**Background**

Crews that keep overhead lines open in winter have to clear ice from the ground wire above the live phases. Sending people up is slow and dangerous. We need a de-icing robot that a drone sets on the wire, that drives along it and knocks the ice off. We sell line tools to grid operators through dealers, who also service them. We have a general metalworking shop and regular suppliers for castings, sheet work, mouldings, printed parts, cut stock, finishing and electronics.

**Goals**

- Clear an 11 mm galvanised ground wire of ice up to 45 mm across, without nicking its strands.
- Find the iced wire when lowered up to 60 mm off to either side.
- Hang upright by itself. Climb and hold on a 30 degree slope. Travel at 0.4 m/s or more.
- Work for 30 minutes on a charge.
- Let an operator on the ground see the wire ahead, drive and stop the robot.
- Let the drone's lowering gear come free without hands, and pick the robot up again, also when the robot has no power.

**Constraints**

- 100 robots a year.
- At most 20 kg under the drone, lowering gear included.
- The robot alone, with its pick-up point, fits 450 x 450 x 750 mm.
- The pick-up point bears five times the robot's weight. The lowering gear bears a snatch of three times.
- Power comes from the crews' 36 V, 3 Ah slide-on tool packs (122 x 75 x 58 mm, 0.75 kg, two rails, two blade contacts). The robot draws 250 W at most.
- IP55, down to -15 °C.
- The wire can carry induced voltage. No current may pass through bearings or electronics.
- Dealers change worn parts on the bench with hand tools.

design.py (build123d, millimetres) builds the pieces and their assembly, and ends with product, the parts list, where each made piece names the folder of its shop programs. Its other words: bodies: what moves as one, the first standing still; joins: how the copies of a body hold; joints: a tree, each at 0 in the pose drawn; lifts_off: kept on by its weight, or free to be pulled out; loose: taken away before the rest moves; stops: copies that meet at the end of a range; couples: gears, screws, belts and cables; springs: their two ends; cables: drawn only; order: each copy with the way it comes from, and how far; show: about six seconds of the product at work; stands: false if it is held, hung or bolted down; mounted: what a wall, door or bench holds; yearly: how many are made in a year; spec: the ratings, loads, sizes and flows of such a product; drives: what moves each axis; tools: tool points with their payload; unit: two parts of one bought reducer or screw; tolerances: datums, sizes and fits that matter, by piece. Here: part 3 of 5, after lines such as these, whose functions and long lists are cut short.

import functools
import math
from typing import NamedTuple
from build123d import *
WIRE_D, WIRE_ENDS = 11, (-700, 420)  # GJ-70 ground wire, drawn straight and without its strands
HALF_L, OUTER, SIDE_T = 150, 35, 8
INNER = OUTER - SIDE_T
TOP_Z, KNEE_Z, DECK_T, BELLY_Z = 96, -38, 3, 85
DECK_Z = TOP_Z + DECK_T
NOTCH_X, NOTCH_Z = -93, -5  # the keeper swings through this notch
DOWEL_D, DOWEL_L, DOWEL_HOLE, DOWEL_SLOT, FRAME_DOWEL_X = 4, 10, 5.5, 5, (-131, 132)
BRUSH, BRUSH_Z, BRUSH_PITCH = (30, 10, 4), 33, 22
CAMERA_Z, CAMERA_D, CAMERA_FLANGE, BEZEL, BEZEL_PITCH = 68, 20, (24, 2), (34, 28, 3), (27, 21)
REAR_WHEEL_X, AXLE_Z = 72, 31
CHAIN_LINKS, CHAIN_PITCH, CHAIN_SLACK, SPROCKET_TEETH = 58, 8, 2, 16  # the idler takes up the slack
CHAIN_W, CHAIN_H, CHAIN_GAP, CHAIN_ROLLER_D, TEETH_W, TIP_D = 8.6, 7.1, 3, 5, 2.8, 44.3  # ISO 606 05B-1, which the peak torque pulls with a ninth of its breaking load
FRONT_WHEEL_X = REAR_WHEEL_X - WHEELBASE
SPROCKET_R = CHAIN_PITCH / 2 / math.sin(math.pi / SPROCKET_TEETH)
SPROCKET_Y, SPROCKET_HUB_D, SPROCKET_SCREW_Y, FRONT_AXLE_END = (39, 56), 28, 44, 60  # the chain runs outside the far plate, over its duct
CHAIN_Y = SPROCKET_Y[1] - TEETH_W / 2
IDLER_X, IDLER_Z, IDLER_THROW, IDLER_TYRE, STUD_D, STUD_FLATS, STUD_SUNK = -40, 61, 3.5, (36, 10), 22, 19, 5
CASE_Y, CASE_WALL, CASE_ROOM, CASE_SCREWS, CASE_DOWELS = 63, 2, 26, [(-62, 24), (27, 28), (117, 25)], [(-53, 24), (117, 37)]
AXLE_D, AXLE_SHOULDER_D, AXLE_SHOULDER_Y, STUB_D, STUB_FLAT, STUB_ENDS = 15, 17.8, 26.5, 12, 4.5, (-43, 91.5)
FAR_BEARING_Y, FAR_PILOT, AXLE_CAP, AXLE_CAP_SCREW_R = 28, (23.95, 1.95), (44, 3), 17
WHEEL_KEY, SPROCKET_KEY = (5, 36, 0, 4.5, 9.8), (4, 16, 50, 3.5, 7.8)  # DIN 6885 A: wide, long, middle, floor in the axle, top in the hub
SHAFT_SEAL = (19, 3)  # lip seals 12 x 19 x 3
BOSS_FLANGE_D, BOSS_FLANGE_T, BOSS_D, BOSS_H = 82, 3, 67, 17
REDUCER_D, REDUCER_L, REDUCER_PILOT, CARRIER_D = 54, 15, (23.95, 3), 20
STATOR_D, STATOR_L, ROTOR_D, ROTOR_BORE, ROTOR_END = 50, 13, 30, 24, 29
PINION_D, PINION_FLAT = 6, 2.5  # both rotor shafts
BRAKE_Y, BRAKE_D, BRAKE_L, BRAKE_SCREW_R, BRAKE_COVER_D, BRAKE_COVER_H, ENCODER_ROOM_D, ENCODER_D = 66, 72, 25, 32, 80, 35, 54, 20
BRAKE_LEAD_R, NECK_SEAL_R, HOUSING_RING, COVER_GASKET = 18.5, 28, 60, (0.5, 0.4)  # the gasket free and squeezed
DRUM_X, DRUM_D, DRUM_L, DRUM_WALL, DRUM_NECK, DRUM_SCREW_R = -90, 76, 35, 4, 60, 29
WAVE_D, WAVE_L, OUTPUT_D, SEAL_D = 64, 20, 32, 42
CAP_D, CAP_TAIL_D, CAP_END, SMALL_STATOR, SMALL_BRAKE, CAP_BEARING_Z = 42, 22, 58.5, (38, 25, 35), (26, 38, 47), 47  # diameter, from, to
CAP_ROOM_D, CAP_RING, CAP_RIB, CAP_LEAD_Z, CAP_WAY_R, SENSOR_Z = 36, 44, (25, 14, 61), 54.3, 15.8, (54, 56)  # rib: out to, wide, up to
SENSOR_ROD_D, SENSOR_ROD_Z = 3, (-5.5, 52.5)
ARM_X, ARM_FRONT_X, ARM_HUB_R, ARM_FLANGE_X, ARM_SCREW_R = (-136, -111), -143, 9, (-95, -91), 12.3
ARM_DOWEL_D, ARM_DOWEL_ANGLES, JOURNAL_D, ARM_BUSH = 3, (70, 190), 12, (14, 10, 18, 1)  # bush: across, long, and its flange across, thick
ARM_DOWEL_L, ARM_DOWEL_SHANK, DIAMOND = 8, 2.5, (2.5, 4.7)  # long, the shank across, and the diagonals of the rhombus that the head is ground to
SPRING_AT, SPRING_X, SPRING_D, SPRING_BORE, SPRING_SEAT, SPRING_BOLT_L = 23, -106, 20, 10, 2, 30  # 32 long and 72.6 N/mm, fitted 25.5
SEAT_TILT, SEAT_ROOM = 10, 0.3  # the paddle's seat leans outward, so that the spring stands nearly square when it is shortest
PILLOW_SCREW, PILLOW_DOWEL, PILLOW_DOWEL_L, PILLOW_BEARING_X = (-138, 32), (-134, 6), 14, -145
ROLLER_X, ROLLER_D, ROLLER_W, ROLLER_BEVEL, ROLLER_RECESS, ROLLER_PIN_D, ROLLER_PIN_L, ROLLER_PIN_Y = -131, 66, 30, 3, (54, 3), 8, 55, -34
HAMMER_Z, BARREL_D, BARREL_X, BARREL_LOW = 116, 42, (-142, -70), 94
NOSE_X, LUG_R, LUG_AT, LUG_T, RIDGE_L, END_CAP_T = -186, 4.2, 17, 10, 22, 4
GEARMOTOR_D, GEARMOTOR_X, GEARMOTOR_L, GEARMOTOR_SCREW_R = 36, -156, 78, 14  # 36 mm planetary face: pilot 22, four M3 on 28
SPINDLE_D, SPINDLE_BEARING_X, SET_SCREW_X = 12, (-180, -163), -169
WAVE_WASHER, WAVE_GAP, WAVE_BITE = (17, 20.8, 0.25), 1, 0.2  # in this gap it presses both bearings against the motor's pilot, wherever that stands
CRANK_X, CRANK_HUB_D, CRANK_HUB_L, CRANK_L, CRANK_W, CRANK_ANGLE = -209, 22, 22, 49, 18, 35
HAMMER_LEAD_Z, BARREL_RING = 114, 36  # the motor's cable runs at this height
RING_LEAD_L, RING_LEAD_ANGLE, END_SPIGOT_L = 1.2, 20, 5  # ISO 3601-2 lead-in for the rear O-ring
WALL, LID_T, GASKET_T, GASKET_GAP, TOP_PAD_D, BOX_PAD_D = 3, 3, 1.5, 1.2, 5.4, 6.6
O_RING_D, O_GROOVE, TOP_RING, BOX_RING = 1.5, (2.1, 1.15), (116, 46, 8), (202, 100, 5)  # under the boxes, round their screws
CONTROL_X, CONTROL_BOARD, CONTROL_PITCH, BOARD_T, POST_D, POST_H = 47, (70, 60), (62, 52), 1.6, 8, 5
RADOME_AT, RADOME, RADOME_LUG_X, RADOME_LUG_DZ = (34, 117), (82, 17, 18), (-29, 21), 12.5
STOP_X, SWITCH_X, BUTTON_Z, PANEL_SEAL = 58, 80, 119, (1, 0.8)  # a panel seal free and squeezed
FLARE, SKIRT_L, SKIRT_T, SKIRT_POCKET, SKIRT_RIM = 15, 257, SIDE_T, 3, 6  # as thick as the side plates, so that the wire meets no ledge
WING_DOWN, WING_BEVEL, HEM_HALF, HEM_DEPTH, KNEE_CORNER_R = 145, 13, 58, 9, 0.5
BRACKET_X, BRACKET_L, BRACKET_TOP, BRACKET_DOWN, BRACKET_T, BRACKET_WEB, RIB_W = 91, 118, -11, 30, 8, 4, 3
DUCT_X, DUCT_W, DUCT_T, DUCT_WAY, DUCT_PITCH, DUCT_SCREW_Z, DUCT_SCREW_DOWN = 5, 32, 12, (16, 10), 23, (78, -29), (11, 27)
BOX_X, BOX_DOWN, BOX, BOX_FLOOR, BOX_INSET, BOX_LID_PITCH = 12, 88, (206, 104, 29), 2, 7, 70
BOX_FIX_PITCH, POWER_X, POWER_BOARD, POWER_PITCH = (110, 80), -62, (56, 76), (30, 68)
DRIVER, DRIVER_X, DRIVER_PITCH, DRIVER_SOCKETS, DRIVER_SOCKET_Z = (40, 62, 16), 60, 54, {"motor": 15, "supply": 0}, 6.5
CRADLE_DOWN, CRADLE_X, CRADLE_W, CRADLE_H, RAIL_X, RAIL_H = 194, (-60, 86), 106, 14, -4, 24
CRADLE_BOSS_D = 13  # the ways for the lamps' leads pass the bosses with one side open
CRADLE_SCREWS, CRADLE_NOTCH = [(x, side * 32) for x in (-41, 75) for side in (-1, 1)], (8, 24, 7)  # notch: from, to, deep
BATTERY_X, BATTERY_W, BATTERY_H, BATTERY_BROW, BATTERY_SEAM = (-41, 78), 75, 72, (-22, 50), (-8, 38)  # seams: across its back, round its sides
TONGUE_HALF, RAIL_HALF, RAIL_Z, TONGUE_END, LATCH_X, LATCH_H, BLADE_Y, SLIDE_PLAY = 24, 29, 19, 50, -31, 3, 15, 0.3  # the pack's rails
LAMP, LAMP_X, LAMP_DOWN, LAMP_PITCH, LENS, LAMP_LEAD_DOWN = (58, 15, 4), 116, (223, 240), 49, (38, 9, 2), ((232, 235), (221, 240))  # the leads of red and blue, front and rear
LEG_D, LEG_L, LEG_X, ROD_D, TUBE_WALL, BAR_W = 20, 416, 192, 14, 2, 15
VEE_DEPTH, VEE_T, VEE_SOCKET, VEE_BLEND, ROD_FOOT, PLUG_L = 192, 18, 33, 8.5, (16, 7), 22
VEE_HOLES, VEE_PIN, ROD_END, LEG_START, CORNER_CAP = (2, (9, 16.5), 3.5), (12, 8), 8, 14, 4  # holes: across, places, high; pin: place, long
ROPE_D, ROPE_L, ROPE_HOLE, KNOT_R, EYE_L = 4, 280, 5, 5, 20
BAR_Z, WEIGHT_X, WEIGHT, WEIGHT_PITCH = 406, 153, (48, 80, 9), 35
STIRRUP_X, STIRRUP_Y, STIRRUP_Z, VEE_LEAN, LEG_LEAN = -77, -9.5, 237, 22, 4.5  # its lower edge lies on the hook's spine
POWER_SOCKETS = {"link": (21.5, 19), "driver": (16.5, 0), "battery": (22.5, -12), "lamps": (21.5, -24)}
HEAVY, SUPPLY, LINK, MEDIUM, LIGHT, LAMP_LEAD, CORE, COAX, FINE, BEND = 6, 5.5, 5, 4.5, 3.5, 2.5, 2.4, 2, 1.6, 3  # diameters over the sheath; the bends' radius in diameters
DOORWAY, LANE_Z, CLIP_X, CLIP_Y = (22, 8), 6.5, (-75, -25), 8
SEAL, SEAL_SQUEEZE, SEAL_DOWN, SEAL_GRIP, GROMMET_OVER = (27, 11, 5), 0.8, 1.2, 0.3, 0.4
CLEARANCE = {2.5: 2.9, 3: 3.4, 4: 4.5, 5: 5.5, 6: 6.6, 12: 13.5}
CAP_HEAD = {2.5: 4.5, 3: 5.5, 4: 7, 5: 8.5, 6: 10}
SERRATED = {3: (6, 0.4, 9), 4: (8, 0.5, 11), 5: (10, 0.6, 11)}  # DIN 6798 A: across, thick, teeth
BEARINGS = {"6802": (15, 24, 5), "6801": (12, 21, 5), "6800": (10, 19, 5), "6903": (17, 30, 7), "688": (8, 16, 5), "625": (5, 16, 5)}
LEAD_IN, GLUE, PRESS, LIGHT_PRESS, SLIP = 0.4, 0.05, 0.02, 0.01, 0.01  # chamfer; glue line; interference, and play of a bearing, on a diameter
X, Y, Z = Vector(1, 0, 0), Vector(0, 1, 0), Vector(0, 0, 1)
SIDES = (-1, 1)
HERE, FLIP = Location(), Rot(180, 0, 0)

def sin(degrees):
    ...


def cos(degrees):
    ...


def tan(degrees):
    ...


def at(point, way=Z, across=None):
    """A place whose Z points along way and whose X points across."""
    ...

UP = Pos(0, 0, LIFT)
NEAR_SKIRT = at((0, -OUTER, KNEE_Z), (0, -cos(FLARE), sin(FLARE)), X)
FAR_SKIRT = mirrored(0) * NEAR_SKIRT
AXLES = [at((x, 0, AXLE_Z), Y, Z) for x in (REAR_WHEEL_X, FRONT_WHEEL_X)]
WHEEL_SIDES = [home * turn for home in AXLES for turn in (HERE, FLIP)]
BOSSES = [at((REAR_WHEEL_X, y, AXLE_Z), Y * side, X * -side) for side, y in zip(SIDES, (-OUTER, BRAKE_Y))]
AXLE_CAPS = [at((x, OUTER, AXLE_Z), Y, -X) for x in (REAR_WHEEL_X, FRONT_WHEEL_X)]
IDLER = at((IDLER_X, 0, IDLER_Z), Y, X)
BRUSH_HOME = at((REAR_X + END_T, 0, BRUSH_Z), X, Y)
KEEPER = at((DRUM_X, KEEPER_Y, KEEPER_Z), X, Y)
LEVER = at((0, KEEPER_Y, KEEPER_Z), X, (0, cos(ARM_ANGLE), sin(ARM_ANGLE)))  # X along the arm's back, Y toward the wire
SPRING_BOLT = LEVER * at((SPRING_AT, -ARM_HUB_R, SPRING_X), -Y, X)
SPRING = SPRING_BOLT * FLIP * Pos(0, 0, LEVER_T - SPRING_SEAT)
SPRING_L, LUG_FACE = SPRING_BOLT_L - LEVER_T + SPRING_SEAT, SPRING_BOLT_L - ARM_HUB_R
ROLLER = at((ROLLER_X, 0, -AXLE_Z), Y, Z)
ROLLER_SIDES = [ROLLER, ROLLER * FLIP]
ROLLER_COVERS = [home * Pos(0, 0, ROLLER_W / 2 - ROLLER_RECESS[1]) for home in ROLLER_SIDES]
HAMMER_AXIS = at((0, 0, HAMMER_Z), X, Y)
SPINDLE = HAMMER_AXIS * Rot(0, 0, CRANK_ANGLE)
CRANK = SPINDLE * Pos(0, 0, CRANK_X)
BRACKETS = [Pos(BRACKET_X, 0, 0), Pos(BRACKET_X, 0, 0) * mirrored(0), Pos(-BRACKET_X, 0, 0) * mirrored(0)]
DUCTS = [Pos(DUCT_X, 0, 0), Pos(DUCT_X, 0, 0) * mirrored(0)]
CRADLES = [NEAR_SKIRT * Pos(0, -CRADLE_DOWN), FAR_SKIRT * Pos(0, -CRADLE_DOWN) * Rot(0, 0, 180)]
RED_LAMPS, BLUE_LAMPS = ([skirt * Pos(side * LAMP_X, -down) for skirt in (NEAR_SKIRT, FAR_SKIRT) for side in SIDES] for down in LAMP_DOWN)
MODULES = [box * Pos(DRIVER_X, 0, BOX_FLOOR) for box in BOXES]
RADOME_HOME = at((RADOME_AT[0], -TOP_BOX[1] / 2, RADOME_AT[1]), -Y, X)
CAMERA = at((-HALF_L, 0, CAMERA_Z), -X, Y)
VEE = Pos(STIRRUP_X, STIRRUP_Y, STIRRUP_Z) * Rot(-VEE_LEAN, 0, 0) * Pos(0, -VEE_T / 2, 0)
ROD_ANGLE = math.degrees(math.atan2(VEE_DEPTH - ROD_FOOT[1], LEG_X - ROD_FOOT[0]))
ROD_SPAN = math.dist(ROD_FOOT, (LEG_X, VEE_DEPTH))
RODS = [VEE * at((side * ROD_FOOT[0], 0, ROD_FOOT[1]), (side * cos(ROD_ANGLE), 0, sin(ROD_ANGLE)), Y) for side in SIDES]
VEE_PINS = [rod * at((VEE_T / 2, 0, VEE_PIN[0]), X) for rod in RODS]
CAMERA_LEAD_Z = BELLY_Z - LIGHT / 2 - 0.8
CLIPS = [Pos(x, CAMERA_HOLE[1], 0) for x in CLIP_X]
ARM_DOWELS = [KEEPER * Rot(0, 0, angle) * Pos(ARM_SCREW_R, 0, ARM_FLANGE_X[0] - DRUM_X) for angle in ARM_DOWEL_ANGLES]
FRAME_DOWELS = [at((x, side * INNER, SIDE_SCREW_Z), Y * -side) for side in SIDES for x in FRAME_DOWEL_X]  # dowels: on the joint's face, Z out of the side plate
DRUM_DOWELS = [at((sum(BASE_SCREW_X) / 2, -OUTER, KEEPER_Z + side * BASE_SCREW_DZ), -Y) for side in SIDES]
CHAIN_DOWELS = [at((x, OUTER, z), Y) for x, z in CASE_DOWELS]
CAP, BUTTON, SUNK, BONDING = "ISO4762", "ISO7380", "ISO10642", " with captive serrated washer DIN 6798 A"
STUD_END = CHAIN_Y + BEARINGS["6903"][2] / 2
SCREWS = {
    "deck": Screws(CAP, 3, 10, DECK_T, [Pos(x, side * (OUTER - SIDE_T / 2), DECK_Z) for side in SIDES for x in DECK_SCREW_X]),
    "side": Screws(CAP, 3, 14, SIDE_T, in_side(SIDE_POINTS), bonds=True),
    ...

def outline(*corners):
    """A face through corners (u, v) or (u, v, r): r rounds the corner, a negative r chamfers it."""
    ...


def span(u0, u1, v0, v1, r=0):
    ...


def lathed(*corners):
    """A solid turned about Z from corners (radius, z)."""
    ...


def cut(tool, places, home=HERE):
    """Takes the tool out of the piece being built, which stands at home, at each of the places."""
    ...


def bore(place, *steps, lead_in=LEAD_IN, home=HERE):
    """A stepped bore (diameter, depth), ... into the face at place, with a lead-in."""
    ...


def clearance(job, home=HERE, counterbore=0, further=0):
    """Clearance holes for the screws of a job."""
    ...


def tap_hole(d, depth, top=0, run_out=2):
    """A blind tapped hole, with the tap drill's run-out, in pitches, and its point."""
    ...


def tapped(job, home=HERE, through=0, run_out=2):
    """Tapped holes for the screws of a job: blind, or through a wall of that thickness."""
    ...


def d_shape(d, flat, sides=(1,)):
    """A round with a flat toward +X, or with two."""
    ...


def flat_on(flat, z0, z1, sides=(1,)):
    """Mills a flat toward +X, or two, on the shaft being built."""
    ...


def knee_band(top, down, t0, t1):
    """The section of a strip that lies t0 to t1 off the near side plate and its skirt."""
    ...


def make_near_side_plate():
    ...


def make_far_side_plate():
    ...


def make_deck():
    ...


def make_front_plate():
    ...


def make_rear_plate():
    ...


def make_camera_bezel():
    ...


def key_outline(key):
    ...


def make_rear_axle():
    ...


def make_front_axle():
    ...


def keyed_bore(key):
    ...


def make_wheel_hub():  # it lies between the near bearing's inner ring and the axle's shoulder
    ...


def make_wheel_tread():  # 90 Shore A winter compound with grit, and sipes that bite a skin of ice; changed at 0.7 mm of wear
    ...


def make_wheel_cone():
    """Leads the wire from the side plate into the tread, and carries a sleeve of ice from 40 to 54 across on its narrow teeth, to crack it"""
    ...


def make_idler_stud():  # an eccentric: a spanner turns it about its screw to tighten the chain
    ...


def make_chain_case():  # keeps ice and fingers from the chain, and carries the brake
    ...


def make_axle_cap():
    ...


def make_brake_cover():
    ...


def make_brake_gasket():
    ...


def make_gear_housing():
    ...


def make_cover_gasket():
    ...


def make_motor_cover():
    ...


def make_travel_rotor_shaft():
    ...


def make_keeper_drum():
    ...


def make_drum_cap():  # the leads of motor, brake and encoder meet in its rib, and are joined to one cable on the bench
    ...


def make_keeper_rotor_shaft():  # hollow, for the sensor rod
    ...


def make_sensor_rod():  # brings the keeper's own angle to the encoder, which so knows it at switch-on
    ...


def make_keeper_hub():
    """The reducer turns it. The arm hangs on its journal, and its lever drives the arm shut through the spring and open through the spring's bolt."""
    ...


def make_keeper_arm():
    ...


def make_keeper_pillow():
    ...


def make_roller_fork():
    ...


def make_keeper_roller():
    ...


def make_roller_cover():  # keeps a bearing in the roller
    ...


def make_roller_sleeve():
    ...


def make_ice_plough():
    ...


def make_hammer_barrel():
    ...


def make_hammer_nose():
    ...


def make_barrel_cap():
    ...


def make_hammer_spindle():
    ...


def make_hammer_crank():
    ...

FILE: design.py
def make_antenna_cover():
    length, width, height = RADOME
    with BuildPart() as cover:
        with BuildSketch():
            RectangleRounded(length, width, 4)
        extrude(amount=height)
        fillet(cover.edges().group_by(Axis.Z)[-1], 3)
        with BuildSketch():
            with Locations(*((x, 0) for x in RADOME_LUG_X)):
                SlotCenterToCenter(2 * RADOME_LUG_DZ, 8, rotation=90)
        extrude(amount=SCREWS["radome"].grip)
        with BuildSketch():
            RectangleRounded(length - 4, width - 4, 2)
        extrude(amount=height - 2, mode=Mode.SUBTRACT)
        clearance("radome", RADOME_HOME)
    return cover.part


def board(size, pitch, pegs=()):
    with BuildPart() as card:
        with BuildSketch():
            Rectangle(*size)
            with GridLocations(*pitch, 2, 2):
                Circle(1.6, mode=Mode.SUBTRACT)
            for peg in pegs:
                with Locations(peg):
                    Circle(1.5, mode=Mode.SUBTRACT)
        extrude(amount=BOARD_T)
    return card.part


def make_control_board():
    return board(CONTROL_BOARD, CONTROL_PITCH)


def make_power_board():
    return board(POWER_BOARD, POWER_PITCH, [Vector(POWER_SOCKETS["driver"]) + X * 5.8])  # for the Micro-Fit socket's peg


# Skirts


def skirt(side):
    """Outer face at z = 0, upper edge on the X axis. The far one is turned half round, so its X runs the other way."""
    home, way = (NEAR_SKIRT, 1) if side < 0 else (FAR_SKIRT, -1)
    shape = lambda *corners: outline(*((way * x, -down, *r) for x, down, *r in corners))
    bay = lambda x0, x1, d0, d1: shape((x0, d0, 5.5), (x1, d0, 5.5), (x1, d1, 5.5), (x0, d1, 5.5))
    edge, lamps = HALF_L - SKIRT_RIM, LAMP_DOWN[0] - LAMP[1]
    front = [(-HALF_L, WING_DOWN, 6), (NOTCH_X - WING_BEVEL, WING_DOWN, 8), (NOTCH_X, WING_DOWN - WING_BEVEL, 8), (NOTCH_X, 0, KNEE_CORNER_R)] if side < 0 else [(-HALF_L, 0, KNEE_CORNER_R)]
    hem = [(HEM_HALF + HEM_DEPTH, SKIRT_L, 6), (HEM_HALF, SKIRT_L - HEM_DEPTH, 8)]
    box_top, beside = BOX_DOWN - BOX[1] / 2, BOX_X + BOX[0] / 2 + 3
    with BuildPart() as plate:
        with BuildSketch():
            add(shape((HALF_L, 0, KNEE_CORNER_R), (HALF_L, SKIRT_L, 6), *hem, *((-x, down, r) for x, down, r in hem[::-1]), (-HALF_L, SKIRT_L, 6), *front))
        extrude(amount=-SKIRT_T)
        if side < 0:  # lightening pockets, on the keeper's side only
            with BuildSketch():
                wing_top, wing_x = WING_DOWN + SKIRT_RIM, CRADLE_X[0] - SKIRT_RIM
                add(shape((-edge, wing_top, 5.5), (wing_x - 22, wing_top, 5.5), (wing_x, wing_top + 22, 5.5), (wing_x, lamps, 5.5), (-edge, lamps, 5.5)))
                add([bay(beside, edge, box_top, BOX_DOWN + 4), bay(beside, edge, BOX_DOWN + 10, wing_top), bay(CRADLE_X[1] + 3, edge, wing_top + SKIRT_RIM, lamps)])
            extrude(amount=-SKIRT_POCKET, mode=Mode.SUBTRACT)
        for job in ("skirt", "drum foot", "duct foot", "box", "module", "seal saddle", "cradle", "lamp"):
            tapped(job, home, through=SKIRT_T)
    return plate.part


def make_near_skirt():
    return skirt(-1)


def make_far_skirt():
    return skirt(1)


def make_skirt_bracket():
    with BuildPart() as bracket:
        with BuildSketch(Plane.YZ):
            add(knee_band(BRACKET_TOP, BRACKET_DOWN, 0, BRACKET_WEB))
        extrude(amount=BRACKET_L / 2, both=True)
        for k in (-1, 0, 1):
            with BuildSketch(Plane.YZ.offset(k * (BRACKET_L - RIB_W) / 2)):
                add(knee_band(BRACKET_TOP, BRACKET_DOWN, 0, BRACKET_T))
            extrude(amount=RIB_W / 2, both=True)
        clearance("bracket", BRACKETS[0])
        clearance("skirt", BRACKETS[0])
    return bracket.part


def make_cable_duct():
    top, down = DECK_Z - 0.2, BOX_DOWN - BOX[1] / 2 - 0.2
    with BuildPart() as duct:
        with BuildSketch(Plane.YZ):
            add(knee_band(top, down, 0, DUCT_T))
        extrude(amount=DUCT_W / 2, both=True)
        with BuildSketch(Plane.YZ):
            add(knee_band(top + 1, down + 1, -1, DUCT_WAY[1]))
        extrude(amount=DUCT_WAY[0] / 2, both=True, mode=Mode.SUBTRACT)
        clearance("duct", DUCTS[0])
        clearance("duct foot", DUCTS[0])
    return duct.part


def make_battery_cradle():
    (x0, x1), half = CRADLE_X, CRADLE_W / 2
    with BuildPart() as cradle:
        with BuildSketch(Plane.XZ):
            add(outline((x0, 0), (x1, 0), (x1, RAIL_H, 2), (RAIL_X + 3, RAIL_H, 2), (RAIL_X - 3, CRADLE_H), (x0, CRADLE_H, 1)))
        extrude(amount=half, both=True)
        with BuildSketch(Plane.YZ.offset(x0)):  # the pack's rails slide in here
            lip, wide, z = TONGUE_HALF + SLIDE_PLAY, RAIL_HALF + SLIDE_PLAY, RAIL_Z + SLIDE_PLAY
            add(outline((-wide, CRADLE_H), (wide, CRADLE_H), (wide, z), (lip, z), (lip, RAIL_H), (-lip, RAIL_H), (-lip, z), (-wide, z)))
        extrude(amount=TONGUE_END + 16.6 - x0, mode=Mode.SUBTRACT)
        with BuildSketch():  # hollow underneath
            add(span(x0 + WALL, x1 - WALL, WALL - half, half - WALL, 3))
            with Locations(*CRADLE_SCREWS):
                Circle(CRADLE_BOSS_D / 2, mode=Mode.SUBTRACT)
            with Locations((DUCT_X, 0)):
                Rectangle(DOORWAY[0], CRADLE_W)
            add(span(LATCH_X - 5, LATCH_X + 10, -16, 16, 2), mode=Mode.SUBTRACT)
        extrude(amount=CRADLE_H - 3.5, mode=Mode.SUBTRACT)
        with BuildSketch():  # and under its shoulders
            add([span(RAIL_X + 5, CRADLE_SCREWS[-1][0] - 7, side * (RAIL_HALF + 2.5), side * (half - WALL), 2) for side in SIDES])
        extrude(amount=RAIL_H - 2.5, mode=Mode.SUBTRACT)
        with BuildSketch():  # for the lamps' leads
            for end, downs in zip(CRADLE_X, LAMP_LEAD_DOWN):
                add([span(end, DUCT_X, side * (down - CRADLE_DOWN) - LAMP_LEAD / 2 - 0.5, side * (down - CRADLE_DOWN) + LAMP_LEAD / 2 + 0.5) for side in SIDES for down in downs])
        extrude(amount=3.5, mode=Mode.SUBTRACT)
        with BuildSketch(Plane.XY.offset(CRADLE_H)):  # the notch in its front edge
            add(span(x0, x0 + 1.5, *CRADLE_NOTCH[:2]))
        extrude(amount=-CRADLE_NOTCH[2], mode=Mode.SUBTRACT)
        with BuildSketch(Plane.XY.offset(CRADLE_H)):  # the latch's notch
            add(span(LATCH_X - SLIDE_PLAY, LATCH_X + 7, -13, 13))
        extrude(amount=-LATCH_H - 0.5, mode=Mode.SUBTRACT)
        with BuildSketch(Plane.XY.offset(CRADLE_H)):  # the contact block's seat
            add(span(TONGUE_END + 0.2, TONGUE_END + 16.6, -20.2, 20.2))
        extrude(amount=-2, mode=Mode.SUBTRACT)
        for side in SIDES:  # for the contacts' leads
            bore(Pos(TONGUE_END + 8, side * BLADE_Y, CRADLE_H), (8, 5), lead_in=0)
        clearance("cradle", CRADLES[0], counterbore=RAIL_H)
    return cradle.part


# Stirrup


def tube(d, z0, z1):
    with BuildPart() as piece:
        with BuildSketch(Plane.XY.offset(z0)):
            Circle(d / 2)
            Circle(d / 2 - TUBE_WALL, mode=Mode.SUBTRACT)
        extrude(amount=z1 - z0)
    return piece.part


def make_stirrup_leg():  # it only stiffens the rope, and carries nothing
    return tube(LEG_D, LEG_START, LEG_L)


def make_stirrup_rod():
    with BuildPart() as rod:
        add(tube(ROD_D, 0, ROD_SPAN + ROD_END))
        bore(at((ROD_D / 2, 0, ROD_SPAN), X), (ROPE_HOLE, ROD_D), lead_in=0)  # its edges are rounded for the rope
        bore(at((ROD_D / 2, 0, VEE_PIN[0]), X), (3.1, ROD_D / 2), lead_in=0)
    return rod.part


def make_stirrup_bar():
    with BuildPart() as bar:
        with BuildSketch(Plane.YZ):
            Rectangle(BAR_W, BAR_W)
            Rectangle(BAR_W - 2 * TUBE_WALL, BAR_W - 2 * TUBE_WALL, mode=Mode.SUBTRACT)
        extrude(amount=LEG_X - LEG_D / 2 - 3, both=True)
    return bar.part

def make_stirrup_vee():
    with BuildPart() as vee:
        with BuildSketch(Plane.XZ):
            tip = lambda along, across: (ROD_FOOT[0] + along * cos(ROD_ANGLE) + across * sin(ROD_ANGLE), ROD_FOOT[1] + along * sin(ROD_ANGLE) - across * cos(ROD_ANGLE))
            half = [tip((VEE_T / 2 * cos(ROD_ANGLE) - ROD_FOOT[1]) / sin(ROD_ANGLE), VEE_T / 2), tip(VEE_SOCKET, VEE_T / 2), tip(VEE_SOCKET, -VEE_T / 2)]
            add(outline(*half, *((-x, z) for x, z in half[::-1])))
        extrude(amount=VEE_T / 2, both=True)
        fillet(vee.edges().filter_by(lambda e: e.length > VEE_SOCKET and abs(e.center().X) > ROD_FOOT[0]), VEE_BLEND)  # its flanks run into the rods
        for rod in RODS:
            bore(rod * Pos(0, 0, VEE_SOCKET), (ROD_D + 2 * GLUE, VEE_SOCKET), home=VEE)
        for pin in VEE_PINS:
            bore(pin, (3.1, VEE_T / 2), lead_in=0, home=VEE)
        d, places, high = VEE_HOLES
        cut(Solid.make_cylinder(d / 2, VEE_T), [at((side * x, -VEE_T / 2, high), Y) for side in SIDES for x in places])
    return vee.part


def make_stirrup_corner():
    r, top = LEG_D / 2 + 2, LEG_L - BAR_Z
    with BuildPart() as corner:
        add(lathed((0, -32), (r, -32, -0.8), (r, top + CORNER_CAP, 3), (0, top + CORNER_CAP)))
        with BuildSketch(Plane.YZ):
            RectangleRounded(BAR_W + 4, BAR_W + 4, 2)
        extrude(amount=LEG_D / 2 + 3)
        with BuildSketch(Plane.YZ.offset(LEG_D / 2 + 3)):
            RectangleRounded(BAR_W - 2 * TUBE_WALL - 0.3, BAR_W - 2 * TUBE_WALL - 0.3, 1)
        extrude(amount=PLUG_L)
        bore(Pos(0, 0, -32) * FLIP, (LEG_D + 0.3, 32 + top), (6, 32 + top + CORNER_CAP), lead_in=0.3)
    return corner.part


# Bought parts


def sleeve(inner, outer, z0, z1, edge=0):
    with BuildPart() as piece:
        add(lathed((inner / 2, z0, -edge * bool(inner)), (outer / 2, z0, -edge), (outer / 2, z1, -edge), (inner / 2, z1, -edge * bool(inner))))
    return piece.part


def race_d(name):
    return BEARINGS[name][0] + 0.32 * (BEARINGS[name][1] - BEARINGS[name][0])


def race(name, play=0):
    """The parting of a bearing's rings, as corners (radius, z). The balls, which hold the two together, are drawn as a ridge on the inner one"""
    r, w = race_d(name) / 2 + play, BEARINGS[name][2]
    return [(r, 0, -0.3), (r, w / 3 - play), (r + 0.4, w / 3 - play), (r + 0.4, 2 * w / 3 + play), (r, 2 * w / 3 + play), (r, w, -0.3)]


def make_inner_ring(name):
    d, _, w = BEARINGS[name]
    with BuildPart() as inner:
        add(lathed((d / 2, w, -0.3), (d / 2, 0, -0.3), *race(name)))
    return inner.part


def make_outer_ring(name):
    _, d, w = BEARINGS[name]
    with BuildPart() as outer:
        add(lathed((d / 2, w, -0.3), (d / 2, 0, -0.3), *race(name, 0.05)))
    return outer.part


def socket(place, across_flats, depth):
    with BuildSketch(Plane(place)) as key:
        RegularPolygon(across_flats / 2, 6, major_radius=False)
    extrude(key.sketch, -depth, mode=Mode.SUBTRACT)


def washer_t(s):
    return SERRATED[s.d][1] if s.bonds else 0


@functools.cache
def make_screw(size):
    s = next(s for s in SCREWS.values() if s.size == size)
    r, shank, lift = s.d / 2, [(s.d / 2, -s.length, -0.12 * s.d), (0, -s.length)], washer_t(s)
    top, head = {CAP: (s.d, [(CAP_HEAD[s.d] / 2, s.d, -0.08 * s.d), (CAP_HEAD[s.d] / 2, 0), (r, 0)]),
                 BUTTON: (0.55 * s.d, [(0.4 * s.d, 0.55 * s.d), (0.74 * s.d, 0.36 * s.d), (0.95 * s.d, 0.08 * s.d), (0.95 * s.d, 0), (r, 0)]),
                 SUNK: (0, [(1.12 * s.d, 0), (r, -0.62 * s.d)])}[s.standard]
    with BuildPart() as screw:
        add(Pos(0, 0, lift) * lathed((0, top), *head, *shank))
        socket(Pos(0, 0, lift + top), (0.8 if s.standard == CAP else 0.62) * s.d, (0.55 if s.standard == CAP else 0.33) * s.d)
        if s.bonds:  # its teeth are drawn pressed flat
            across, _, teeth = SERRATED[s.d]
            with BuildSketch():
                Circle(across / 2)
                with PolarLocations(across / 2, teeth):
                    Rectangle(across / 4, lift, mode=Mode.SUBTRACT)
            extrude(amount=lift)
    return screw.part


def make_nut(d, across_flats, height, collar=0):
    with BuildPart() as nut:
        with BuildSketch():
            RegularPolygon(across_flats / 2, 6, major_radius=False)
        extrude(amount=height)
        if collar:
            add(lathed((0, height), (across_flats / 2 - 0.3, height), (across_flats / 2 - 0.3, height + collar, 0.8), (0, height + collar)))
        bore(Pos(0, 0, height + collar), (d, height + collar), lead_in=0)
    return nut.part


def make_weight_bolt():
    with BuildPart() as bolt:
        with BuildSketch():
            RegularPolygon(9, 6, major_radius=False, rotation=30)
        extrude(amount=7.5)
        add(lathed((0, 0), (6, 0), (6, -45, -0.6), (0, -45)))
    return bolt.part


def make_set_screw(d):
    with BuildPart() as screw:
        add(lathed((0, 0), (d / 2, 0), (d / 2, -d, -0.12 * d), (0, -d)))
        socket(HERE, d / 2, 0.4 * d)
    return screw.part


def make_keeper_spring():  # as it sits between paddle and lug, without its coils
    with BuildPart() as spring:
        add(sleeve(SPRING_BORE, SPRING_D, -SPRING_SEAT, SPRING_L))
        split(bisect_by=Plane(Rot(0, SEAT_TILT, 0)))
    return spring.part


def make_shoulder_screw(length):  # ISO 7379, shoulder 6
    with BuildPart() as screw:
        add(lathed((0, 4.5), (5, 4.5, -0.5), (5, 0), (2.98, 0), (2.98, -length), (2.5, -length), (2.5, -length - 9.5, -0.5), (0, -length - 9.5)))
        socket(Pos(0, 0, 4.5), 3, 2.5)
    return screw.part


def make_roller_pin():  # ISO 8735: with the keeper open, an M5 screw in its end draws it out
    with BuildPart() as pin:
        add(sleeve(0, ROLLER_PIN_D, 0, ROLLER_PIN_L, 0.8))
        cut(tap_hole(5, 8), [Pos(0, 0, ROLLER_PIN_L)])
    return pin.part


def make_arm_dowel():
    """A diamond pin, pressed home to its shoulder. Its lands carry the torque; toward the pilot, which centres the hub, it has room"""
    shank, (u, v) = ARM_FLANGE_X[1] - ARM_FLANGE_X[0], (size / 2 for size in DIAMOND)
    with BuildPart() as pin:
        add(lathed((0, 0), (ARM_DOWEL_SHANK / 2, 0, -0.3), (ARM_DOWEL_SHANK / 2, shank), (ARM_DOWEL_D / 2, shank), (ARM_DOWEL_D / 2, ARM_DOWEL_L, -0.3), (0, ARM_DOWEL_L)))
        with BuildSketch(Plane.XY.offset(shank)):
            Circle(ARM_DOWEL_D)
            add(outline((u, 0), (0, v), (-u, 0), (0, -v)), mode=Mode.SUBTRACT)
        extrude(amount=ARM_DOWEL_L - shank, mode=Mode.SUBTRACT)
    return pin.part


def make_arm_bush():
    d, length, flange, t = ARM_BUSH
    with BuildPart() as bush:
        add(lathed((JOURNAL_D / 2, t, -LEAD_IN), (flange / 2, t), (flange / 2, 0), (d / 2, 0), (d / 2, t - length, -LEAD_IN), (JOURNAL_D / 2, t - length)))
    return bush.part


def make_wave_washer():
    inner, outer, t = WAVE_WASHER
    rise, pitch = WAVE_GAP + WAVE_BITE - t, (inner + outer) / 4
    with BuildPart() as washer:
        with BuildSketch(Plane.XZ):
            with BuildLine():
                wave = [(k * pitch / 2, rise * (k % 2) - WAVE_BITE / 2) for k in range(-3, 4)]
                lower, upper = (Spline([(x, z + up) for x, z in wave], tangents=[(1, 0)] * len(wave)) for up in (0, t))
                for end in (0, 1):
                    Line(lower @ end, upper @ end)
            make_face()
        extrude(amount=outer, both=True)
        add(lathed((inner / 2, -WAVE_GAP), (outer / 2, -WAVE_GAP), (outer / 2, 2 * WAVE_GAP), (inner / 2, 2 * WAVE_GAP)), mode=Mode.INTERSECT)
    return washer.part


def make_shaft_seal():
    return sleeve(STUB_D, SHAFT_SEAL[0] + 0.2, 0, SHAFT_SEAL[1], 0.3)


def make_round_ring(inside):
    with BuildPart() as cord:
        Torus((inside + O_RING_D) / 2, O_RING_D / 2)
    return cord.part


def make_earthing_brush():
    """Holds the robot at the wire's potential, so that no current passes its bearings. Its bristles are 8 longer than they sit, and are drawn as one tuft"""
    wide, high, t = BRUSH
    tip = WIRE_D / 2 - BRUSH_Z
    with BuildPart() as brush:
        with BuildSketch():
            RectangleRounded(wide, high, 1)
        extrude(amount=t)
        with BuildSketch(Plane.YZ):
            add(outline((-high / 2, 1), (tip, 1, 12), (tip, 16), (tip + 2, 16), (tip + 2, 3, 10), (-high / 2, 3)))
        extrude(amount=7, both=True)
        clearance("brush", BRUSH_HOME)
    return brush.part


def make_vent():
    with BuildPart() as vent:
        with BuildSketch():
            RegularPolygon(4, 6, major_radius=False)
        extrude(amount=3)
        add(lathed((0, -6), (3, -6, -0.5), (3, 3), (3.8, 3), (3.8, 7, 1.5), (0, 7)))
    return vent.part


def make_rope():
    """From its eye through the rod, up the leg, to a knot each side of the corner's cap. Knots are drawn as balls"""
    out, taut, lean, seat = ROD_D / 2 + 2.5, (ROPE_HOLE - ROPE_D) / 2, VEE_LEAN - LEG_LEAN, math.sqrt(KNOT_R**2 - 3**2)
    eye = Rot(-lean, 0, 0) * (Plane.YZ * outline((-out, taut, 2.4), (out, taut, 2.4), (out, 9, 4), (-EYE_L * sin(lean), EYE_L * cos(lean), 2.4), (-out, 9, 4))).outer_wire()
    tail = Rot(-lean, 0, 0) * Edge.make_three_point_arc((0, out - 1, 8), (-8, out + 1, 1), (-11, out + 2, -14))
    with BuildPart() as rope:
        for path in (eye, tail, Edge.make_line((0, 0, EYE_L), (0, 0, LEG_L + 2 * CORNER_CAP))):
            with BuildSketch(Plane(path @ 0, z_dir=path % 0)) as section:
                Circle(ROPE_D / 2)
            sweep(section.sketch, path)
        with Locations((0, 0, EYE_L - 1), (0, 0, LEG_L - seat), (0, 0, LEG_L + CORNER_CAP + seat)):
            Sphere(KNOT_R)
        with Locations(tail @ 1):
            Sphere(KNOT_R - 1)
    return rope.part


def make_key(size):  # DIN 6885 A
    with BuildPart() as key:
        extrude(key_outline(size), size[0])
    return key.part


def make_sprocket():
    (z0, z1), r, hub, seat = SPROCKET_Y, STUB_D / 2, SPROCKET_HUB_D / 2, CHAIN_ROLLER_D / 2 + 0.05
    root, reach = SPROCKET_R - seat / sin(30), 3 * seat
    with BuildPart() as sprocket:
        add(lathed((r, z0, -0.5), (hub, z0, -0.5), (hub, z1 - TEETH_W), (TIP_D / 2, z1 - TEETH_W, -0.7), (TIP_D / 2, z1, -0.7), (r, z1, -0.5)))
        with BuildSketch(Plane.XY.offset(z1)):
            with PolarLocations(0, SPROCKET_TEETH):
                add(outline((root, 0, seat), (root + reach, -reach * tan(30)), (root + reach, reach * tan(30))))
        extrude(amount=-TEETH_W, mode=Mode.SUBTRACT)
        keyed_bore(SPROCKET_KEY)
        cut(Solid.make_cylinder(2, SPROCKET_HUB_D), [at((0, 0, SPROCKET_SCREW_Y), X)])
    return sprocket.part


def make_idler_tyre():
    (d, wide), (_, _, w) = IDLER_TYRE, BEARINGS["6903"]
    lip = BEARINGS["6903"][1] / 2 - 1
    with BuildPart() as tyre:
        add(lathed(*race("6903", 0.05)[::-1], (lip, 0), (lip, (w - wide) / 2), (d / 2, (w - wide) / 2, 0.5), (d / 2, (w + wide) / 2, 0.5), (lip, (w + wide) / 2), (lip, w)))
    return tyre.part


def chain_loop(t):
    """What the chain encloses, t out from its pitch line: round both sprockets and under the idler."""
    idler, reach = Vector(IDLER_X, IDLER_Z), SPROCKET_R + CHAIN_H / 2 + IDLER_TYRE[0] / 2
    r, runs = SPROCKET_R + t, []
    for x, turn in ((REAR_WHEEL_X, -1), (FRONT_WHEEL_X, 1)):
        centre = Vector(x, AXLE_Z)
        out = (idler - centre).normalized().rotate(Axis.Z, turn * math.degrees(math.acos(reach / (idler - centre).length)))
        runs.append((centre - Y * r, centre - X * (turn * r), centre + out * r, idler - out * (reach - r)))
    rear, front = runs
    return Face(Wire([Edge.make_line(front[0], rear[0]), Edge.make_three_point_arc(*rear[:3]), Edge.make_line(*rear[2:]), Edge.make_three_point_arc(rear[3], idler - Y * (reach - r), front[3]),
                      Edge.make_line(front[3], front[2]), Edge.make_three_point_arc(*front[2::-1])]))


def make_chain():  # its links are drawn as one band, with a groove for the teeth
    with BuildPart() as chain:
        for out, wide, mode in ((CHAIN_H / 2, CHAIN_W, Mode.ADD), (TIP_D / 2 - SPROCKET_R, CHAIN_GAP, Mode.SUBTRACT)):
            with BuildSketch(Plane.XZ.offset(-CHAIN_Y)):
                add(chain_loop(out))
                add(chain_loop(-CHAIN_H / 2), mode=Mode.SUBTRACT)
            extrude(amount=wide / 2, both=True, mode=mode)
    return chain.part


def make_reducer_case():
    (pilot, depth), r, inner = REDUCER_PILOT, REDUCER_D / 2, CARRIER_D / 2 + 0.1
    with BuildPart() as case:
        add(lathed((SHAFT_SEAL[0] / 2, -depth), (pilot / 2, -depth, -0.3), (pilot / 2, 0), (r, 0, -0.3), (r, REDUCER_L, -0.3), (7.1, REDUCER_L), (7.1, 8.2), (inner, 8.2), (inner, 0.3), (SHAFT_SEAL[0] / 2, 0.3)))
        tapped("reducer", BOSSES[0])
    return case.part


def make_brake_case():
    (pilot, depth), r, inner = FAR_PILOT, BRAKE_D / 2, CARRIER_D / 2 + 0.1
    with BuildPart() as case:
        add(lathed((inner, -depth), (pilot / 2, -depth, -0.3), (pilot / 2, 0), (r, 0, -0.3), (r, BRAKE_L, -0.5), (inner, BRAKE_L)))
        clearance("brake", BOSSES[1])
    return case.part


def d_hub(outer, z0, z1, d, flat, sides=(1,)):
    """The turning part of a reducer or brake, with a D or double-D bore."""
    with BuildPart() as hub:
        add(lathed((0, z0), (outer / 2, z0), (outer / 2, z1), (0, z1)))
        extrude(Plane.XY.offset(z0) * d_shape(d, flat + 0.01, sides), z1 - z0, mode=Mode.SUBTRACT)
        for place in (Pos(0, 0, z0) * FLIP, Pos(0, 0, z1)):
            cut(lathed((0, 0), (d / 2 + LEAD_IN, 0), (flat, flat - d / 2 - LEAD_IN), (0, flat - d / 2 - LEAD_IN)), [place])
    return hub.part


def make_stator(outer, inner, z0, z1):
    with BuildPart() as stator:
        add(lathed((inner / 2, z0), (outer / 2, z0), (outer / 2, z1, -0.3), (inner / 2, z1)))
        with BuildSketch(Plane.XY.offset(z0)):  # the gaps between its twelve coils
            with PolarLocations(inner / 2 + (outer - inner) / 7, 12):
                Rectangle((outer - inner) / 2.4, 1.2)
        extrude(amount=z1 - z0, mode=Mode.SUBTRACT)
    return stator.part


def make_wave_case():
    z0, z1 = DRUM_WALL, DRUM_WALL + WAVE_L
    with BuildPart() as case:
        add(lathed((OUTPUT_D / 2 + 0.1, z0), (WAVE_D / 2, z0, -0.4), (WAVE_D / 2, z1, -0.4), (8.1, z1), (8.1, 14.2), (OUTPUT_D / 2 + 0.1, 14.2)))
        tapped("drum face", KEEPER)
        tapped("drum cap", KEEPER)
    return case.part


def make_wave_output():
    z0 = ARM_FLANGE_X[1] - DRUM_X
    with BuildPart() as output:
        add(lathed((6, z0), (OUTPUT_D / 2, z0, -0.5), (OUTPUT_D / 2, 14), (2, 14), (2, z0 + 2), (6, z0 + 2)))
        tapped("arm", KEEPER)
        for place in ARM_DOWELS:
            bore(place * Pos(0, 0, ARM_FLANGE_X[1] - ARM_FLANGE_X[0]) * FLIP, (ARM_DOWEL_D + PRESS, 4.5), lead_in=0, home=KEEPER)
    return output.part


def make_gearmotor():
    z0, z1 = GEARMOTOR_X, GEARMOTOR_X + GEARMOTOR_L
    with BuildPart() as motor:
        add(lathed((4.05, z0 + 10), (4.05, z0 - 1), (8.5, z0 - 1), (8.5, z0 - 2), (11, z0 - 2, -0.3), (11, z0), (GEARMOTOR_D / 2, z0, -0.4), (GEARMOTOR_D / 2, z0 + 33), (17.5, z0 + 33), (17.5, z0 + 34),
                   (GEARMOTOR_D / 2, z0 + 34), (GEARMOTOR_D / 2, z1, -1), (0, z1), (0, z0 + 10)))
        tapped("gearmotor", HAMMER_AXIS)
    return motor.part


def make_gearmotor_shaft():
    with BuildPart() as shaft:
        add(lathed((0, GEARMOTOR_X - 18), (4, GEARMOTOR_X - 18, -0.4), (4, GEARMOTOR_X + 9.8), (0, GEARMOTOR_X + 9.8)))
        flat_on(3, GEARMOTOR_X - 18, GEARMOTOR_X - 5)
    return shaft.part


def make_battery():
    (x0, x1), (brow_x, brow_h), z0, half = BATTERY_X, BATTERY_BROW, RAIL_H + SLIDE_PLAY, BATTERY_W / 2
    with BuildPart() as pack:
        with BuildSketch(Plane.XZ):
            add(outline((x0, z0), (x1, z0), (x1, BATTERY_H, 5), (brow_x, BATTERY_H, 2), (x0, brow_h, 5)))
        extrude(amount=half, both=True)
        with BuildSketch():
            add(outline((x0, -half, 5), (x1, -half, 12), (x1, half, 12), (x0, half, 5)))
        extrude(amount=BATTERY_H, mode=Mode.INTERSECT)
        with BuildSketch(Plane.XY.offset(BATTERY_H)):  # the label's recess
            add(span(brow_x + 20, x1 - 18, -21, 21, 3))
        extrude(amount=-0.6, mode=Mode.SUBTRACT)
        with BuildSketch(Plane.XY.offset(BATTERY_SEAM[1])):  # the seam of its two shells
            add(span(x0, x1, -half, half))
            add(outline((x0 + 0.6, 0.6 - half, 4.4), (x1 - 0.6, 0.6 - half, 11.4), (x1 - 0.6, half - 0.6, 11.4), (x0 + 0.6, half - 0.6, 4.4)), mode=Mode.SUBTRACT)
        extrude(amount=-0.8, mode=Mode.SUBTRACT)
        with BuildSketch(Plane.XY.offset(BATTERY_H)):  # and the one across its back
            add(span(BATTERY_SEAM[0], BATTERY_SEAM[0] + 0.8, -half, half))
        extrude(amount=-0.6, mode=Mode.SUBTRACT)
        with BuildSketch(Plane.XZ):  # the release button's recess
            add(outline((x0, brow_h - 2), (x0 + 6, brow_h - 2), (brow_x - 4, BATTERY_H - 10), (brow_x - 4, BATTERY_H), (x0, BATTERY_H)))
        extrude(amount=22, both=True, mode=Mode.SUBTRACT)
        with BuildSketch(Plane.XZ):  # and the button
            add(outline((x0 + 1, brow_h - 16), (x0 - 3, brow_h - 14, 2), (x0 - 3, brow_h + 1, 2), (x0 + 1, brow_h + 1)))
        extrude(amount=20, both=True)
        with BuildSketch(Plane.YZ.offset(x0)):
            add(outline((-RAIL_HALF, CRADLE_H), (RAIL_HALF, CRADLE_H), (RAIL_HALF, RAIL_Z), (TONGUE_HALF, RAIL_Z), (TONGUE_HALF, z0), (-TONGUE_HALF, z0), (-TONGUE_HALF, RAIL_Z), (-RAIL_HALF, RAIL_Z)))
        extrude(amount=TONGUE_END - x0)
        with BuildSketch(Plane.XZ):  # the sprung latch
            add(outline((LATCH_X, CRADLE_H), (LATCH_X, CRADLE_H - LATCH_H), (LATCH_X + 1.5, CRADLE_H - LATCH_H), (LATCH_X + 6, CRADLE_H)))
        extrude(amount=12, both=True)
        with BuildSketch(Plane.XY.offset(CRADLE_H)):  # the terminals' slots
            add([span(TONGUE_END - 17, TONGUE_END, side * BLADE_Y - 0.5, side * BLADE_Y + 0.5) for side in SIDES])
        extrude(amount=8.5, mode=Mode.SUBTRACT)
    return pack.part


def make_contact_block():
    with BuildPart() as block:
        with BuildSketch(Plane.XY.offset(CRADLE_H - 2)):
            add(span(TONGUE_END + 0.4, TONGUE_END + 16.4, -20, 20, 1))
        extrude(amount=RAIL_H - CRADLE_H + 2)
        cut(make_contact_blade(), [Pos(0, side * BLADE_Y, 0) for side in SIDES])
    return block.part


def make_contact_blade():
    low, high = CRADLE_H + 1, CRADLE_H + 8
    with BuildPart() as blade:
        with BuildSketch(Plane.XZ):
            add(outline((TONGUE_END - 15, low, -1), (TONGUE_END + 6, low), (TONGUE_END + 6, low - 5), (TONGUE_END + 10, low - 5), (TONGUE_END + 10, high), (TONGUE_END - 15, high, -1)))
        extrude(amount=0.5, both=True)
    return blade.part


def make_grommet(hole, cable, length):
    r = (hole + GROMMET_OVER) / 2
    with BuildPart() as grommet:
        add(lathed((cable / 2, -length), (r, -length, -0.5), (r, 0), (r + 1.3, 0), (r + 1.3, 1.2, 0.6), (cable / 2, 1.2, 0.6)))
    return grommet.part


def make_o_ring(length, width, r):
    path = Pos(0, 0, O_GROOVE[1] - O_RING_D / 2) * span(-length / 2, length / 2, -width / 2, width / 2, r).outer_wire()
    with BuildPart() as cord:
        with BuildSketch(Plane(path @ 0, z_dir=path % 0)) as section:
            Circle(O_RING_D / 2)
        sweep(section.sketch, path)
    return cord.part


def make_cable_clip():
    with BuildPart() as clip:
        with BuildSketch(Plane.YZ):
            add(span(0, CLIP_Y + 4, BELLY_Z - 1.6, BELLY_Z))
            with Locations((0, CAMERA_LEAD_Z)):
                Circle(LIGHT / 2 + 0.8)
                Circle(LIGHT / 2, mode=Mode.SUBTRACT)
        extrude(amount=4, both=True)
        clearance("clip", CLIPS[0])
    return clip.part


def make_module():
    """A finned case on a heat plate with two ears, with the sockets for supply and motor in one side."""
    length, width, height = DRIVER
    with BuildPart() as module:
        with BuildSketch():
            RectangleRounded(length, width, 3)
        extrude(amount=2)
        with BuildSketch():
            RectangleRounded(length, width - 16, 2)
        extrude(amount=height)
        with BuildSketch(Plane.XY.offset(height)):
            with GridLocations(5, 0, 7, 1):
                Rectangle(2.5, width)
        extrude(amount=-3, mode=Mode.SUBTRACT)
        with BuildSketch(Plane.YZ.offset(-length / 2)):
            with Locations(*((y, DRIVER_SOCKET_Z) for y in DRIVER_SOCKETS.values())):
                Rectangle(11, 7)
        extrude(amount=6, mode=Mode.SUBTRACT)
        clearance("module", MODULES[0])
    return module.part


def make_block(length, width, height, r=1):
    with BuildPart() as block:
        with BuildSketch():
            RectangleRounded(length, width, r)
        extrude(amount=height)
    return block.part


def make_camera():
    (d, t), r = CAMERA_FLANGE, CAMERA_D / 2
    with BuildPart() as camera:
        add(lathed((0, 1.5), (5, 1.5), (6, 0.6), (8, 0.6), (8, 2), (9, 2), (9, 0), (d / 2, 0), (d / 2, -t), (r, -t), (r, -22, -1), (0, -22)))
    return camera.part


def make_button(d, head_d, head_h):
    with BuildPart() as button:
        add(lathed((0, -24), (d / 2 - 1, -24), (d / 2 - 1, -10), (d / 2, -10), (d / 2, 0), (d / 2 + 2, 0), (d / 2 + 2, 3, -0.6), (d / 2 - 2, 3), (d / 2 - 2, head_h / 2), (head_d / 2, head_h / 2), (head_d / 2, head_h, head_h / 4), (0, head_h)))
    return button.part


def make_panel_seal(d):
    free, squeezed = PANEL_SEAL
    return sleeve(d, d + 4, (squeezed - free) / 2, (squeezed + free) / 2)


def make_lamp():
    with BuildPart() as lamp:
        with BuildSketch():
            RectangleRounded(*LAMP[:2], 6)
        extrude(amount=LAMP[2])
        fillet(lamp.edges().group_by(Axis.Z)[-1], 1)
        clearance("lamp", RED_LAMPS[0], counterbore=LAMP[2])
    return lamp.part


def make_tether_ring():
    with BuildPart() as eye:
        add(lathed((0, -8), (2.5, -8, -0.5), (2.5, 0), (5, 0), (5, 2), (3.5, 3), (3.5, 7, 1.5), (0, 7)))
        add(Pos(0, 0, 5) * Rot(0, 0, -36) * Rot(22, 0, 0) * Pos(0, 8, 0) * Solid.make_torus(9.5, 1.6))
    return eye.part


def make_weight():
    """One half of a parallel groove line clamp."""
    width, height, t = WEIGHT
    with BuildPart() as half:
        with BuildSketch(Plane.XZ):
            top = [(width / 2, 0), (width / 2, t + 2, 6), (13, t + 2, 2), (11.5, t)]
            add(outline(*top, *((-x, *rest) for x, *rest in top[::-1])))
            with Locations(*((side * 17, -1) for side in SIDES)):
                Circle(4, mode=Mode.SUBTRACT)
        extrude(amount=height / 2, both=True)
        for side in SIDES:
            bore(Pos(0, side * WEIGHT_PITCH / 2, t), (CLEARANCE[12], t), lead_in=0)
    return half.part


# Copies


def copies(piece, *places):
    return [UP * place * piece for place in places]


def screws(size):
    return copies(make_screw(size), *(place for s in SCREWS.values() if s.size == size for place in s.places))


def screw_name(s):
    return f"{ {CAP: 'Cap', BUTTON: 'Button', SUNK: 'Countersunk'}[s.standard]} {'bonding ' * s.bonds}screw M{s.d}x{s.length}"


def job(name, part=slice(None)):
    """The names of the copies that do this job."""
    jobs, s = list(SCREWS), SCREWS[name]
    before = sum(len(SCREWS[j].places) for j in jobs[: jobs.index(name)] if SCREWS[j].size == s.size)
    return [f"{screw_name(s)}-{before + k + 1}" for k in range(len(s.places))][part]


def named(name, *numbers):
    return [f"{name}-{k}" for k in numbers or (1,)]


AXLE_BEARINGS = [home * Pos(0, 0, z) for home in AXLES for z in (-INNER - BEARINGS["6802"][2], FAR_BEARING_Y)]
IDLER_BEARING = IDLER * Pos(0, 0, STUD_END - BEARINGS["6903"][2])
ROTOR_BEARING = BOSSES[0] * Pos(0, 0, ROTOR_END - BEARINGS["688"][2])
CAP_BEARING = KEEPER * Pos(0, 0, CAP_BEARING_Z)
SPINDLE_BEARINGS = [HAMMER_AXIS * Pos(0, 0, x) for x in SPINDLE_BEARING_X]
SMALL_BEARINGS = [*(home * Pos(0, 0, -BEARINGS["6800"][2]) for home in ROLLER_COVERS), LEVER * Pos(0, 0, PILLOW_BEARING_X)]
BOSS_DRIVE = [boss * Rot(0, 0, 90) for boss in BOSSES]  # flats up, as on the axle
SHAFT_SEALS = [HAMMER_AXIS * Pos(0, 0, NOSE_X), BOSSES[0] * Pos(0, 0, 0.3 - SHAFT_SEAL[1]), BOSSES[1] * Pos(0, 0, CASE_Y - CASE_WALL - BRAKE_Y)]
RING_Z, SEAL_SUNK = O_GROOVE[1] - O_RING_D / 2, Pos(0, 0, -SEAL_SQUEEZE / 2)

if __name__ == "__main__":
    assembly = Compound(children=[
        *copies(sleeve(0, WIRE_D, *WIRE_ENDS), at((0, 0, 0), X)),  # Ground wire
        *copies(make_near_side_plate(), HERE),  # Near side plate
        *copies(make_far_side_plate(), HERE),  # Far side plate
        *copies(make_deck(), HERE),  # Deck
        *copies(make_front_plate(), HERE),  # Front plate
        *copies(make_rear_plate(), HERE),  # Rear plate
        *copies(sleeve(0, DOWEL_D, 0, DOWEL_L, 0.4), *(place * Pos(0, 0, -DOWEL_L / 2) for place in FRAME_DOWELS + DRUM_DOWELS + CHAIN_DOWELS)),  # Frame dowel
        *copies(make_earthing_brush(), BRUSH_HOME),  # Earthing brush
        *copies(make_camera(), CAMERA),  # Camera
        *copies(make_camera_bezel(), CAMERA),  # Camera bezel
        *copies(make_rear_axle(), AXLES[0]),  # Rear axle
        *copies(make_front_axle(), AXLES[1]),  # Front axle
        *copies(make_key(WHEEL_KEY), *AXLES),  # Axle key
        *copies(make_wheel_hub(), *AXLES),  # Wheel hub
        *copies(make_wheel_tread(), *AXLES),  # Wheel tread
        *copies(make_wheel_cone(), *WHEEL_SIDES),  # Wheel cone
        *copies(make_key(SPROCKET_KEY), *AXLES),  # Sprocket key
        *copies(make_sprocket(), *AXLES),  # Sprocket
        *copies(make_set_screw(4), *(home * at((SPROCKET_KEY[3] + SPROCKET_KEY[0] + 4, 0, SPROCKET_SCREW_Y), X) for home in AXLES)),  # Sprocket set screw
        *copies(make_chain(), HERE),  # Chain
        *copies(make_chain_case(), HERE),  # Chain case
        *copies(make_idler_stud(), IDLER),  # Idler stud
        *copies(make_inner_ring("6903"), IDLER_BEARING),  # Idler bearing inner
        *copies(make_idler_tyre(), IDLER_BEARING),  # Idler bearing outer
        *copies(make_axle_cap(), *AXLE_CAPS),  # Axle cap
        *copies(make_inner_ring("6802"), *AXLE_BEARINGS),  # Axle bearing inner
        *copies(make_outer_ring("6802"), *AXLE_BEARINGS),  # Axle bearing outer
        *copies(make_reducer_case(), BOSSES[0]),  # Travel reducer case
        *copies(d_hub(CARRIER_D, 0.6, 8, STUB_D, STUB_FLAT, SIDES), BOSS_DRIVE[0]),  # Travel reducer carrier
        *copies(d_hub(14, 8.5, REDUCER_L, PINION_D, PINION_FLAT), BOSSES[0]),  # Travel reducer sun
        *copies(make_travel_rotor_shaft(), BOSSES[0]),  # Travel rotor shaft
        *copies(sleeve(ROTOR_BORE, ROTOR_D, BOSS_H + 1, ROTOR_END), BOSSES[0]),  # Travel rotor
        *copies(make_stator(STATOR_D, ROTOR_D + 0.8, BOSS_H, BOSS_H + STATOR_L), BOSSES[0]),  # Travel stator
        *copies(make_inner_ring("688"), ROTOR_BEARING),  # Rotor bearing inner
        *copies(make_outer_ring("688"), ROTOR_BEARING),  # Rotor bearing outer
        *copies(make_brake_case(), BOSSES[1]),  # Travel brake case
        *copies(d_hub(CARRIER_D, 0, BRAKE_L, STUB_D, STUB_FLAT, SIDES), BOSS_DRIVE[1]),  # Travel brake hub
        *copies(sleeve(0, 6, 0, 2), BOSSES[1] * Pos(0, 0, STUB_ENDS[1] - BRAKE_Y)),  # Travel encoder magnet
        *copies(sleeve(0, ENCODER_D, -3.5, 0, 0.3), BOSSES[1] * Pos(0, 0, BRAKE_COVER_H - WALL + 0.5)),  # Travel encoder
        *copies(make_gear_housing(), BOSSES[0]),  # Gear housing

        *copies(make_round_ring(HOUSING_RING), BOSSES[0] * Pos(0, 0, RING_Z)),  # Housing O-ring
        *copies(make_cover_gasket(), BOSSES[0] * Pos(0, 0, BOSS_H - sum(COVER_GASKET) / 2)),  # Cover gasket
        *copies(make_motor_cover(), BOSSES[0]),  # Motor cover
        *copies(make_brake_cover(), BOSSES[1]),  # Brake cover
        *copies(make_brake_gasket(), BOSSES[1] * Pos(0, 0, (GASKET_GAP - GASKET_T) / 2)),  # Brake gasket
        *copies(make_keeper_drum(), HERE),  # Keeper drum
        *copies(sleeve(OUTPUT_D, SEAL_D + 0.2, 0, DRUM_WALL, 0.3), KEEPER),  # Keeper seal
        *copies(make_wave_case(), KEEPER),  # Keeper reducer case
        *copies(make_wave_output(), KEEPER),  # Keeper reducer output
        *copies(d_hub(16, 14.5, DRUM_WALL + WAVE_L, PINION_D, PINION_FLAT), KEEPER),  # Keeper wave generator
        *copies(make_keeper_rotor_shaft(), KEEPER),  # Keeper rotor shaft
        *copies(sleeve(16, 22, SMALL_STATOR[1] + 1, SMALL_STATOR[2] - 1), KEEPER),  # Keeper rotor
        *copies(make_stator(SMALL_STATOR[0], 22.8, *SMALL_STATOR[1:]), KEEPER),  # Keeper stator
        *copies(sleeve(14.2, *SMALL_BRAKE, 0.3), KEEPER),  # Keeper brake case
        *copies(d_hub(14, SMALL_BRAKE[1] + 0.5, SMALL_BRAKE[2] - 0.5, PINION_D, PINION_FLAT + 0.1), KEEPER),  # Keeper brake hub
        *copies(make_inner_ring("625"), CAP_BEARING),  # Cap bearing inner
        *copies(make_outer_ring("625"), CAP_BEARING),  # Cap bearing outer
        *copies(make_sensor_rod(), KEEPER),  # Sensor rod
        *copies(sleeve(0, SENSOR_ROD_D, 0, 1), KEEPER * Pos(0, 0, SENSOR_ROD_Z[1])),  # Keeper encoder magnet
        *copies(sleeve(0, 13, *SENSOR_Z, 0.3), KEEPER),  # Keeper encoder
        *copies(make_drum_cap(), KEEPER),  # Drum cap
        *copies(make_round_ring(CAP_RING), KEEPER * Pos(0, 0, DRUM_WALL + WAVE_L + RING_Z)),  # Cap O-ring
        *copies(make_keeper_hub(), HERE),  # Keeper hub
        *copies(make_keeper_arm(), HERE),  # Keeper arm
        *copies(make_arm_bush(), LEVER * Pos(0, 0, ARM_X[0]) * FLIP, LEVER * Pos(0, 0, ARM_X[1])),  # Arm bush
        *copies(make_keeper_spring(), SPRING),  # Keeper spring
        *copies(make_shoulder_screw(SPRING_BOLT_L), SPRING_BOLT),  # Spring bolt
        *copies(make_arm_dowel(), *ARM_DOWELS),  # Arm dowel
        *copies(make_keeper_pillow(), HERE),  # Keeper pillow block
        *copies(sleeve(0, DOWEL_D, 0, PILLOW_DOWEL_L, 0.4), at((PILLOW_DOWEL[0], -INNER, PILLOW_DOWEL[1]), -Y)),  # Pillow dowel
        *copies(make_inner_ring("6800"), *SMALL_BEARINGS),  # Keeper bearing inner
        *copies(make_outer_ring("6800"), *SMALL_BEARINGS),  # Keeper bearing outer
        *copies(make_roller_fork(), HERE),  # Roller fork
        *copies(make_keeper_roller(), ROLLER),  # Keeper roller
        *copies(make_roller_cover(), *ROLLER_COVERS),  # Roller cover
        *copies(make_roller_sleeve(), *ROLLER_SIDES),  # Roller sleeve
        *copies(make_roller_pin(), ROLLER * Pos(0, 0, ROLLER_PIN_Y)),  # Roller pin
        *copies(make_ice_plough(), HERE),  # Ice plough
        *copies(make_hammer_barrel(), HAMMER_AXIS),  # Hammer barrel
        *copies(make_hammer_nose(), HAMMER_AXIS),  # Hammer nose
        *copies(make_barrel_cap(), HAMMER_AXIS),  # Barrel cap
        *copies(make_round_ring(BARREL_RING), *(HAMMER_AXIS * Pos(0, 0, x) for x in (BARREL_X[0] + RING_Z, BARREL_X[1] - RING_LEAD_L - O_GROOVE[0] / 2))),  # Barrel O-ring
        *copies(make_gearmotor(), HAMMER_AXIS),  # Hammer motor
        *copies(make_gearmotor_shaft(), SPINDLE),  # Hammer motor shaft
        *copies(make_hammer_spindle(), SPINDLE),  # Hammer spindle
        *copies(make_set_screw(5), SPINDLE * at((8, 0, SET_SCREW_X), X)),  # Spindle set screw
        *copies(make_inner_ring("6801"), *SPINDLE_BEARINGS),  # Spindle bearing inner
        *copies(make_outer_ring("6801"), *SPINDLE_BEARINGS),  # Spindle bearing outer
        *copies(make_wave_washer(), SPINDLE_BEARINGS[0] * Pos(0, 0, -WAVE_GAP)),  # Spindle wave washer
        *copies(make_shaft_seal(), *SHAFT_SEALS),  # Shaft seal
        *copies(make_hammer_crank(), CRANK),  # Hammer crank
        *copies(make_shoulder_screw(12), CRANK * Pos(CRANK_L, 0, 0) * FLIP),  # Hammer pin
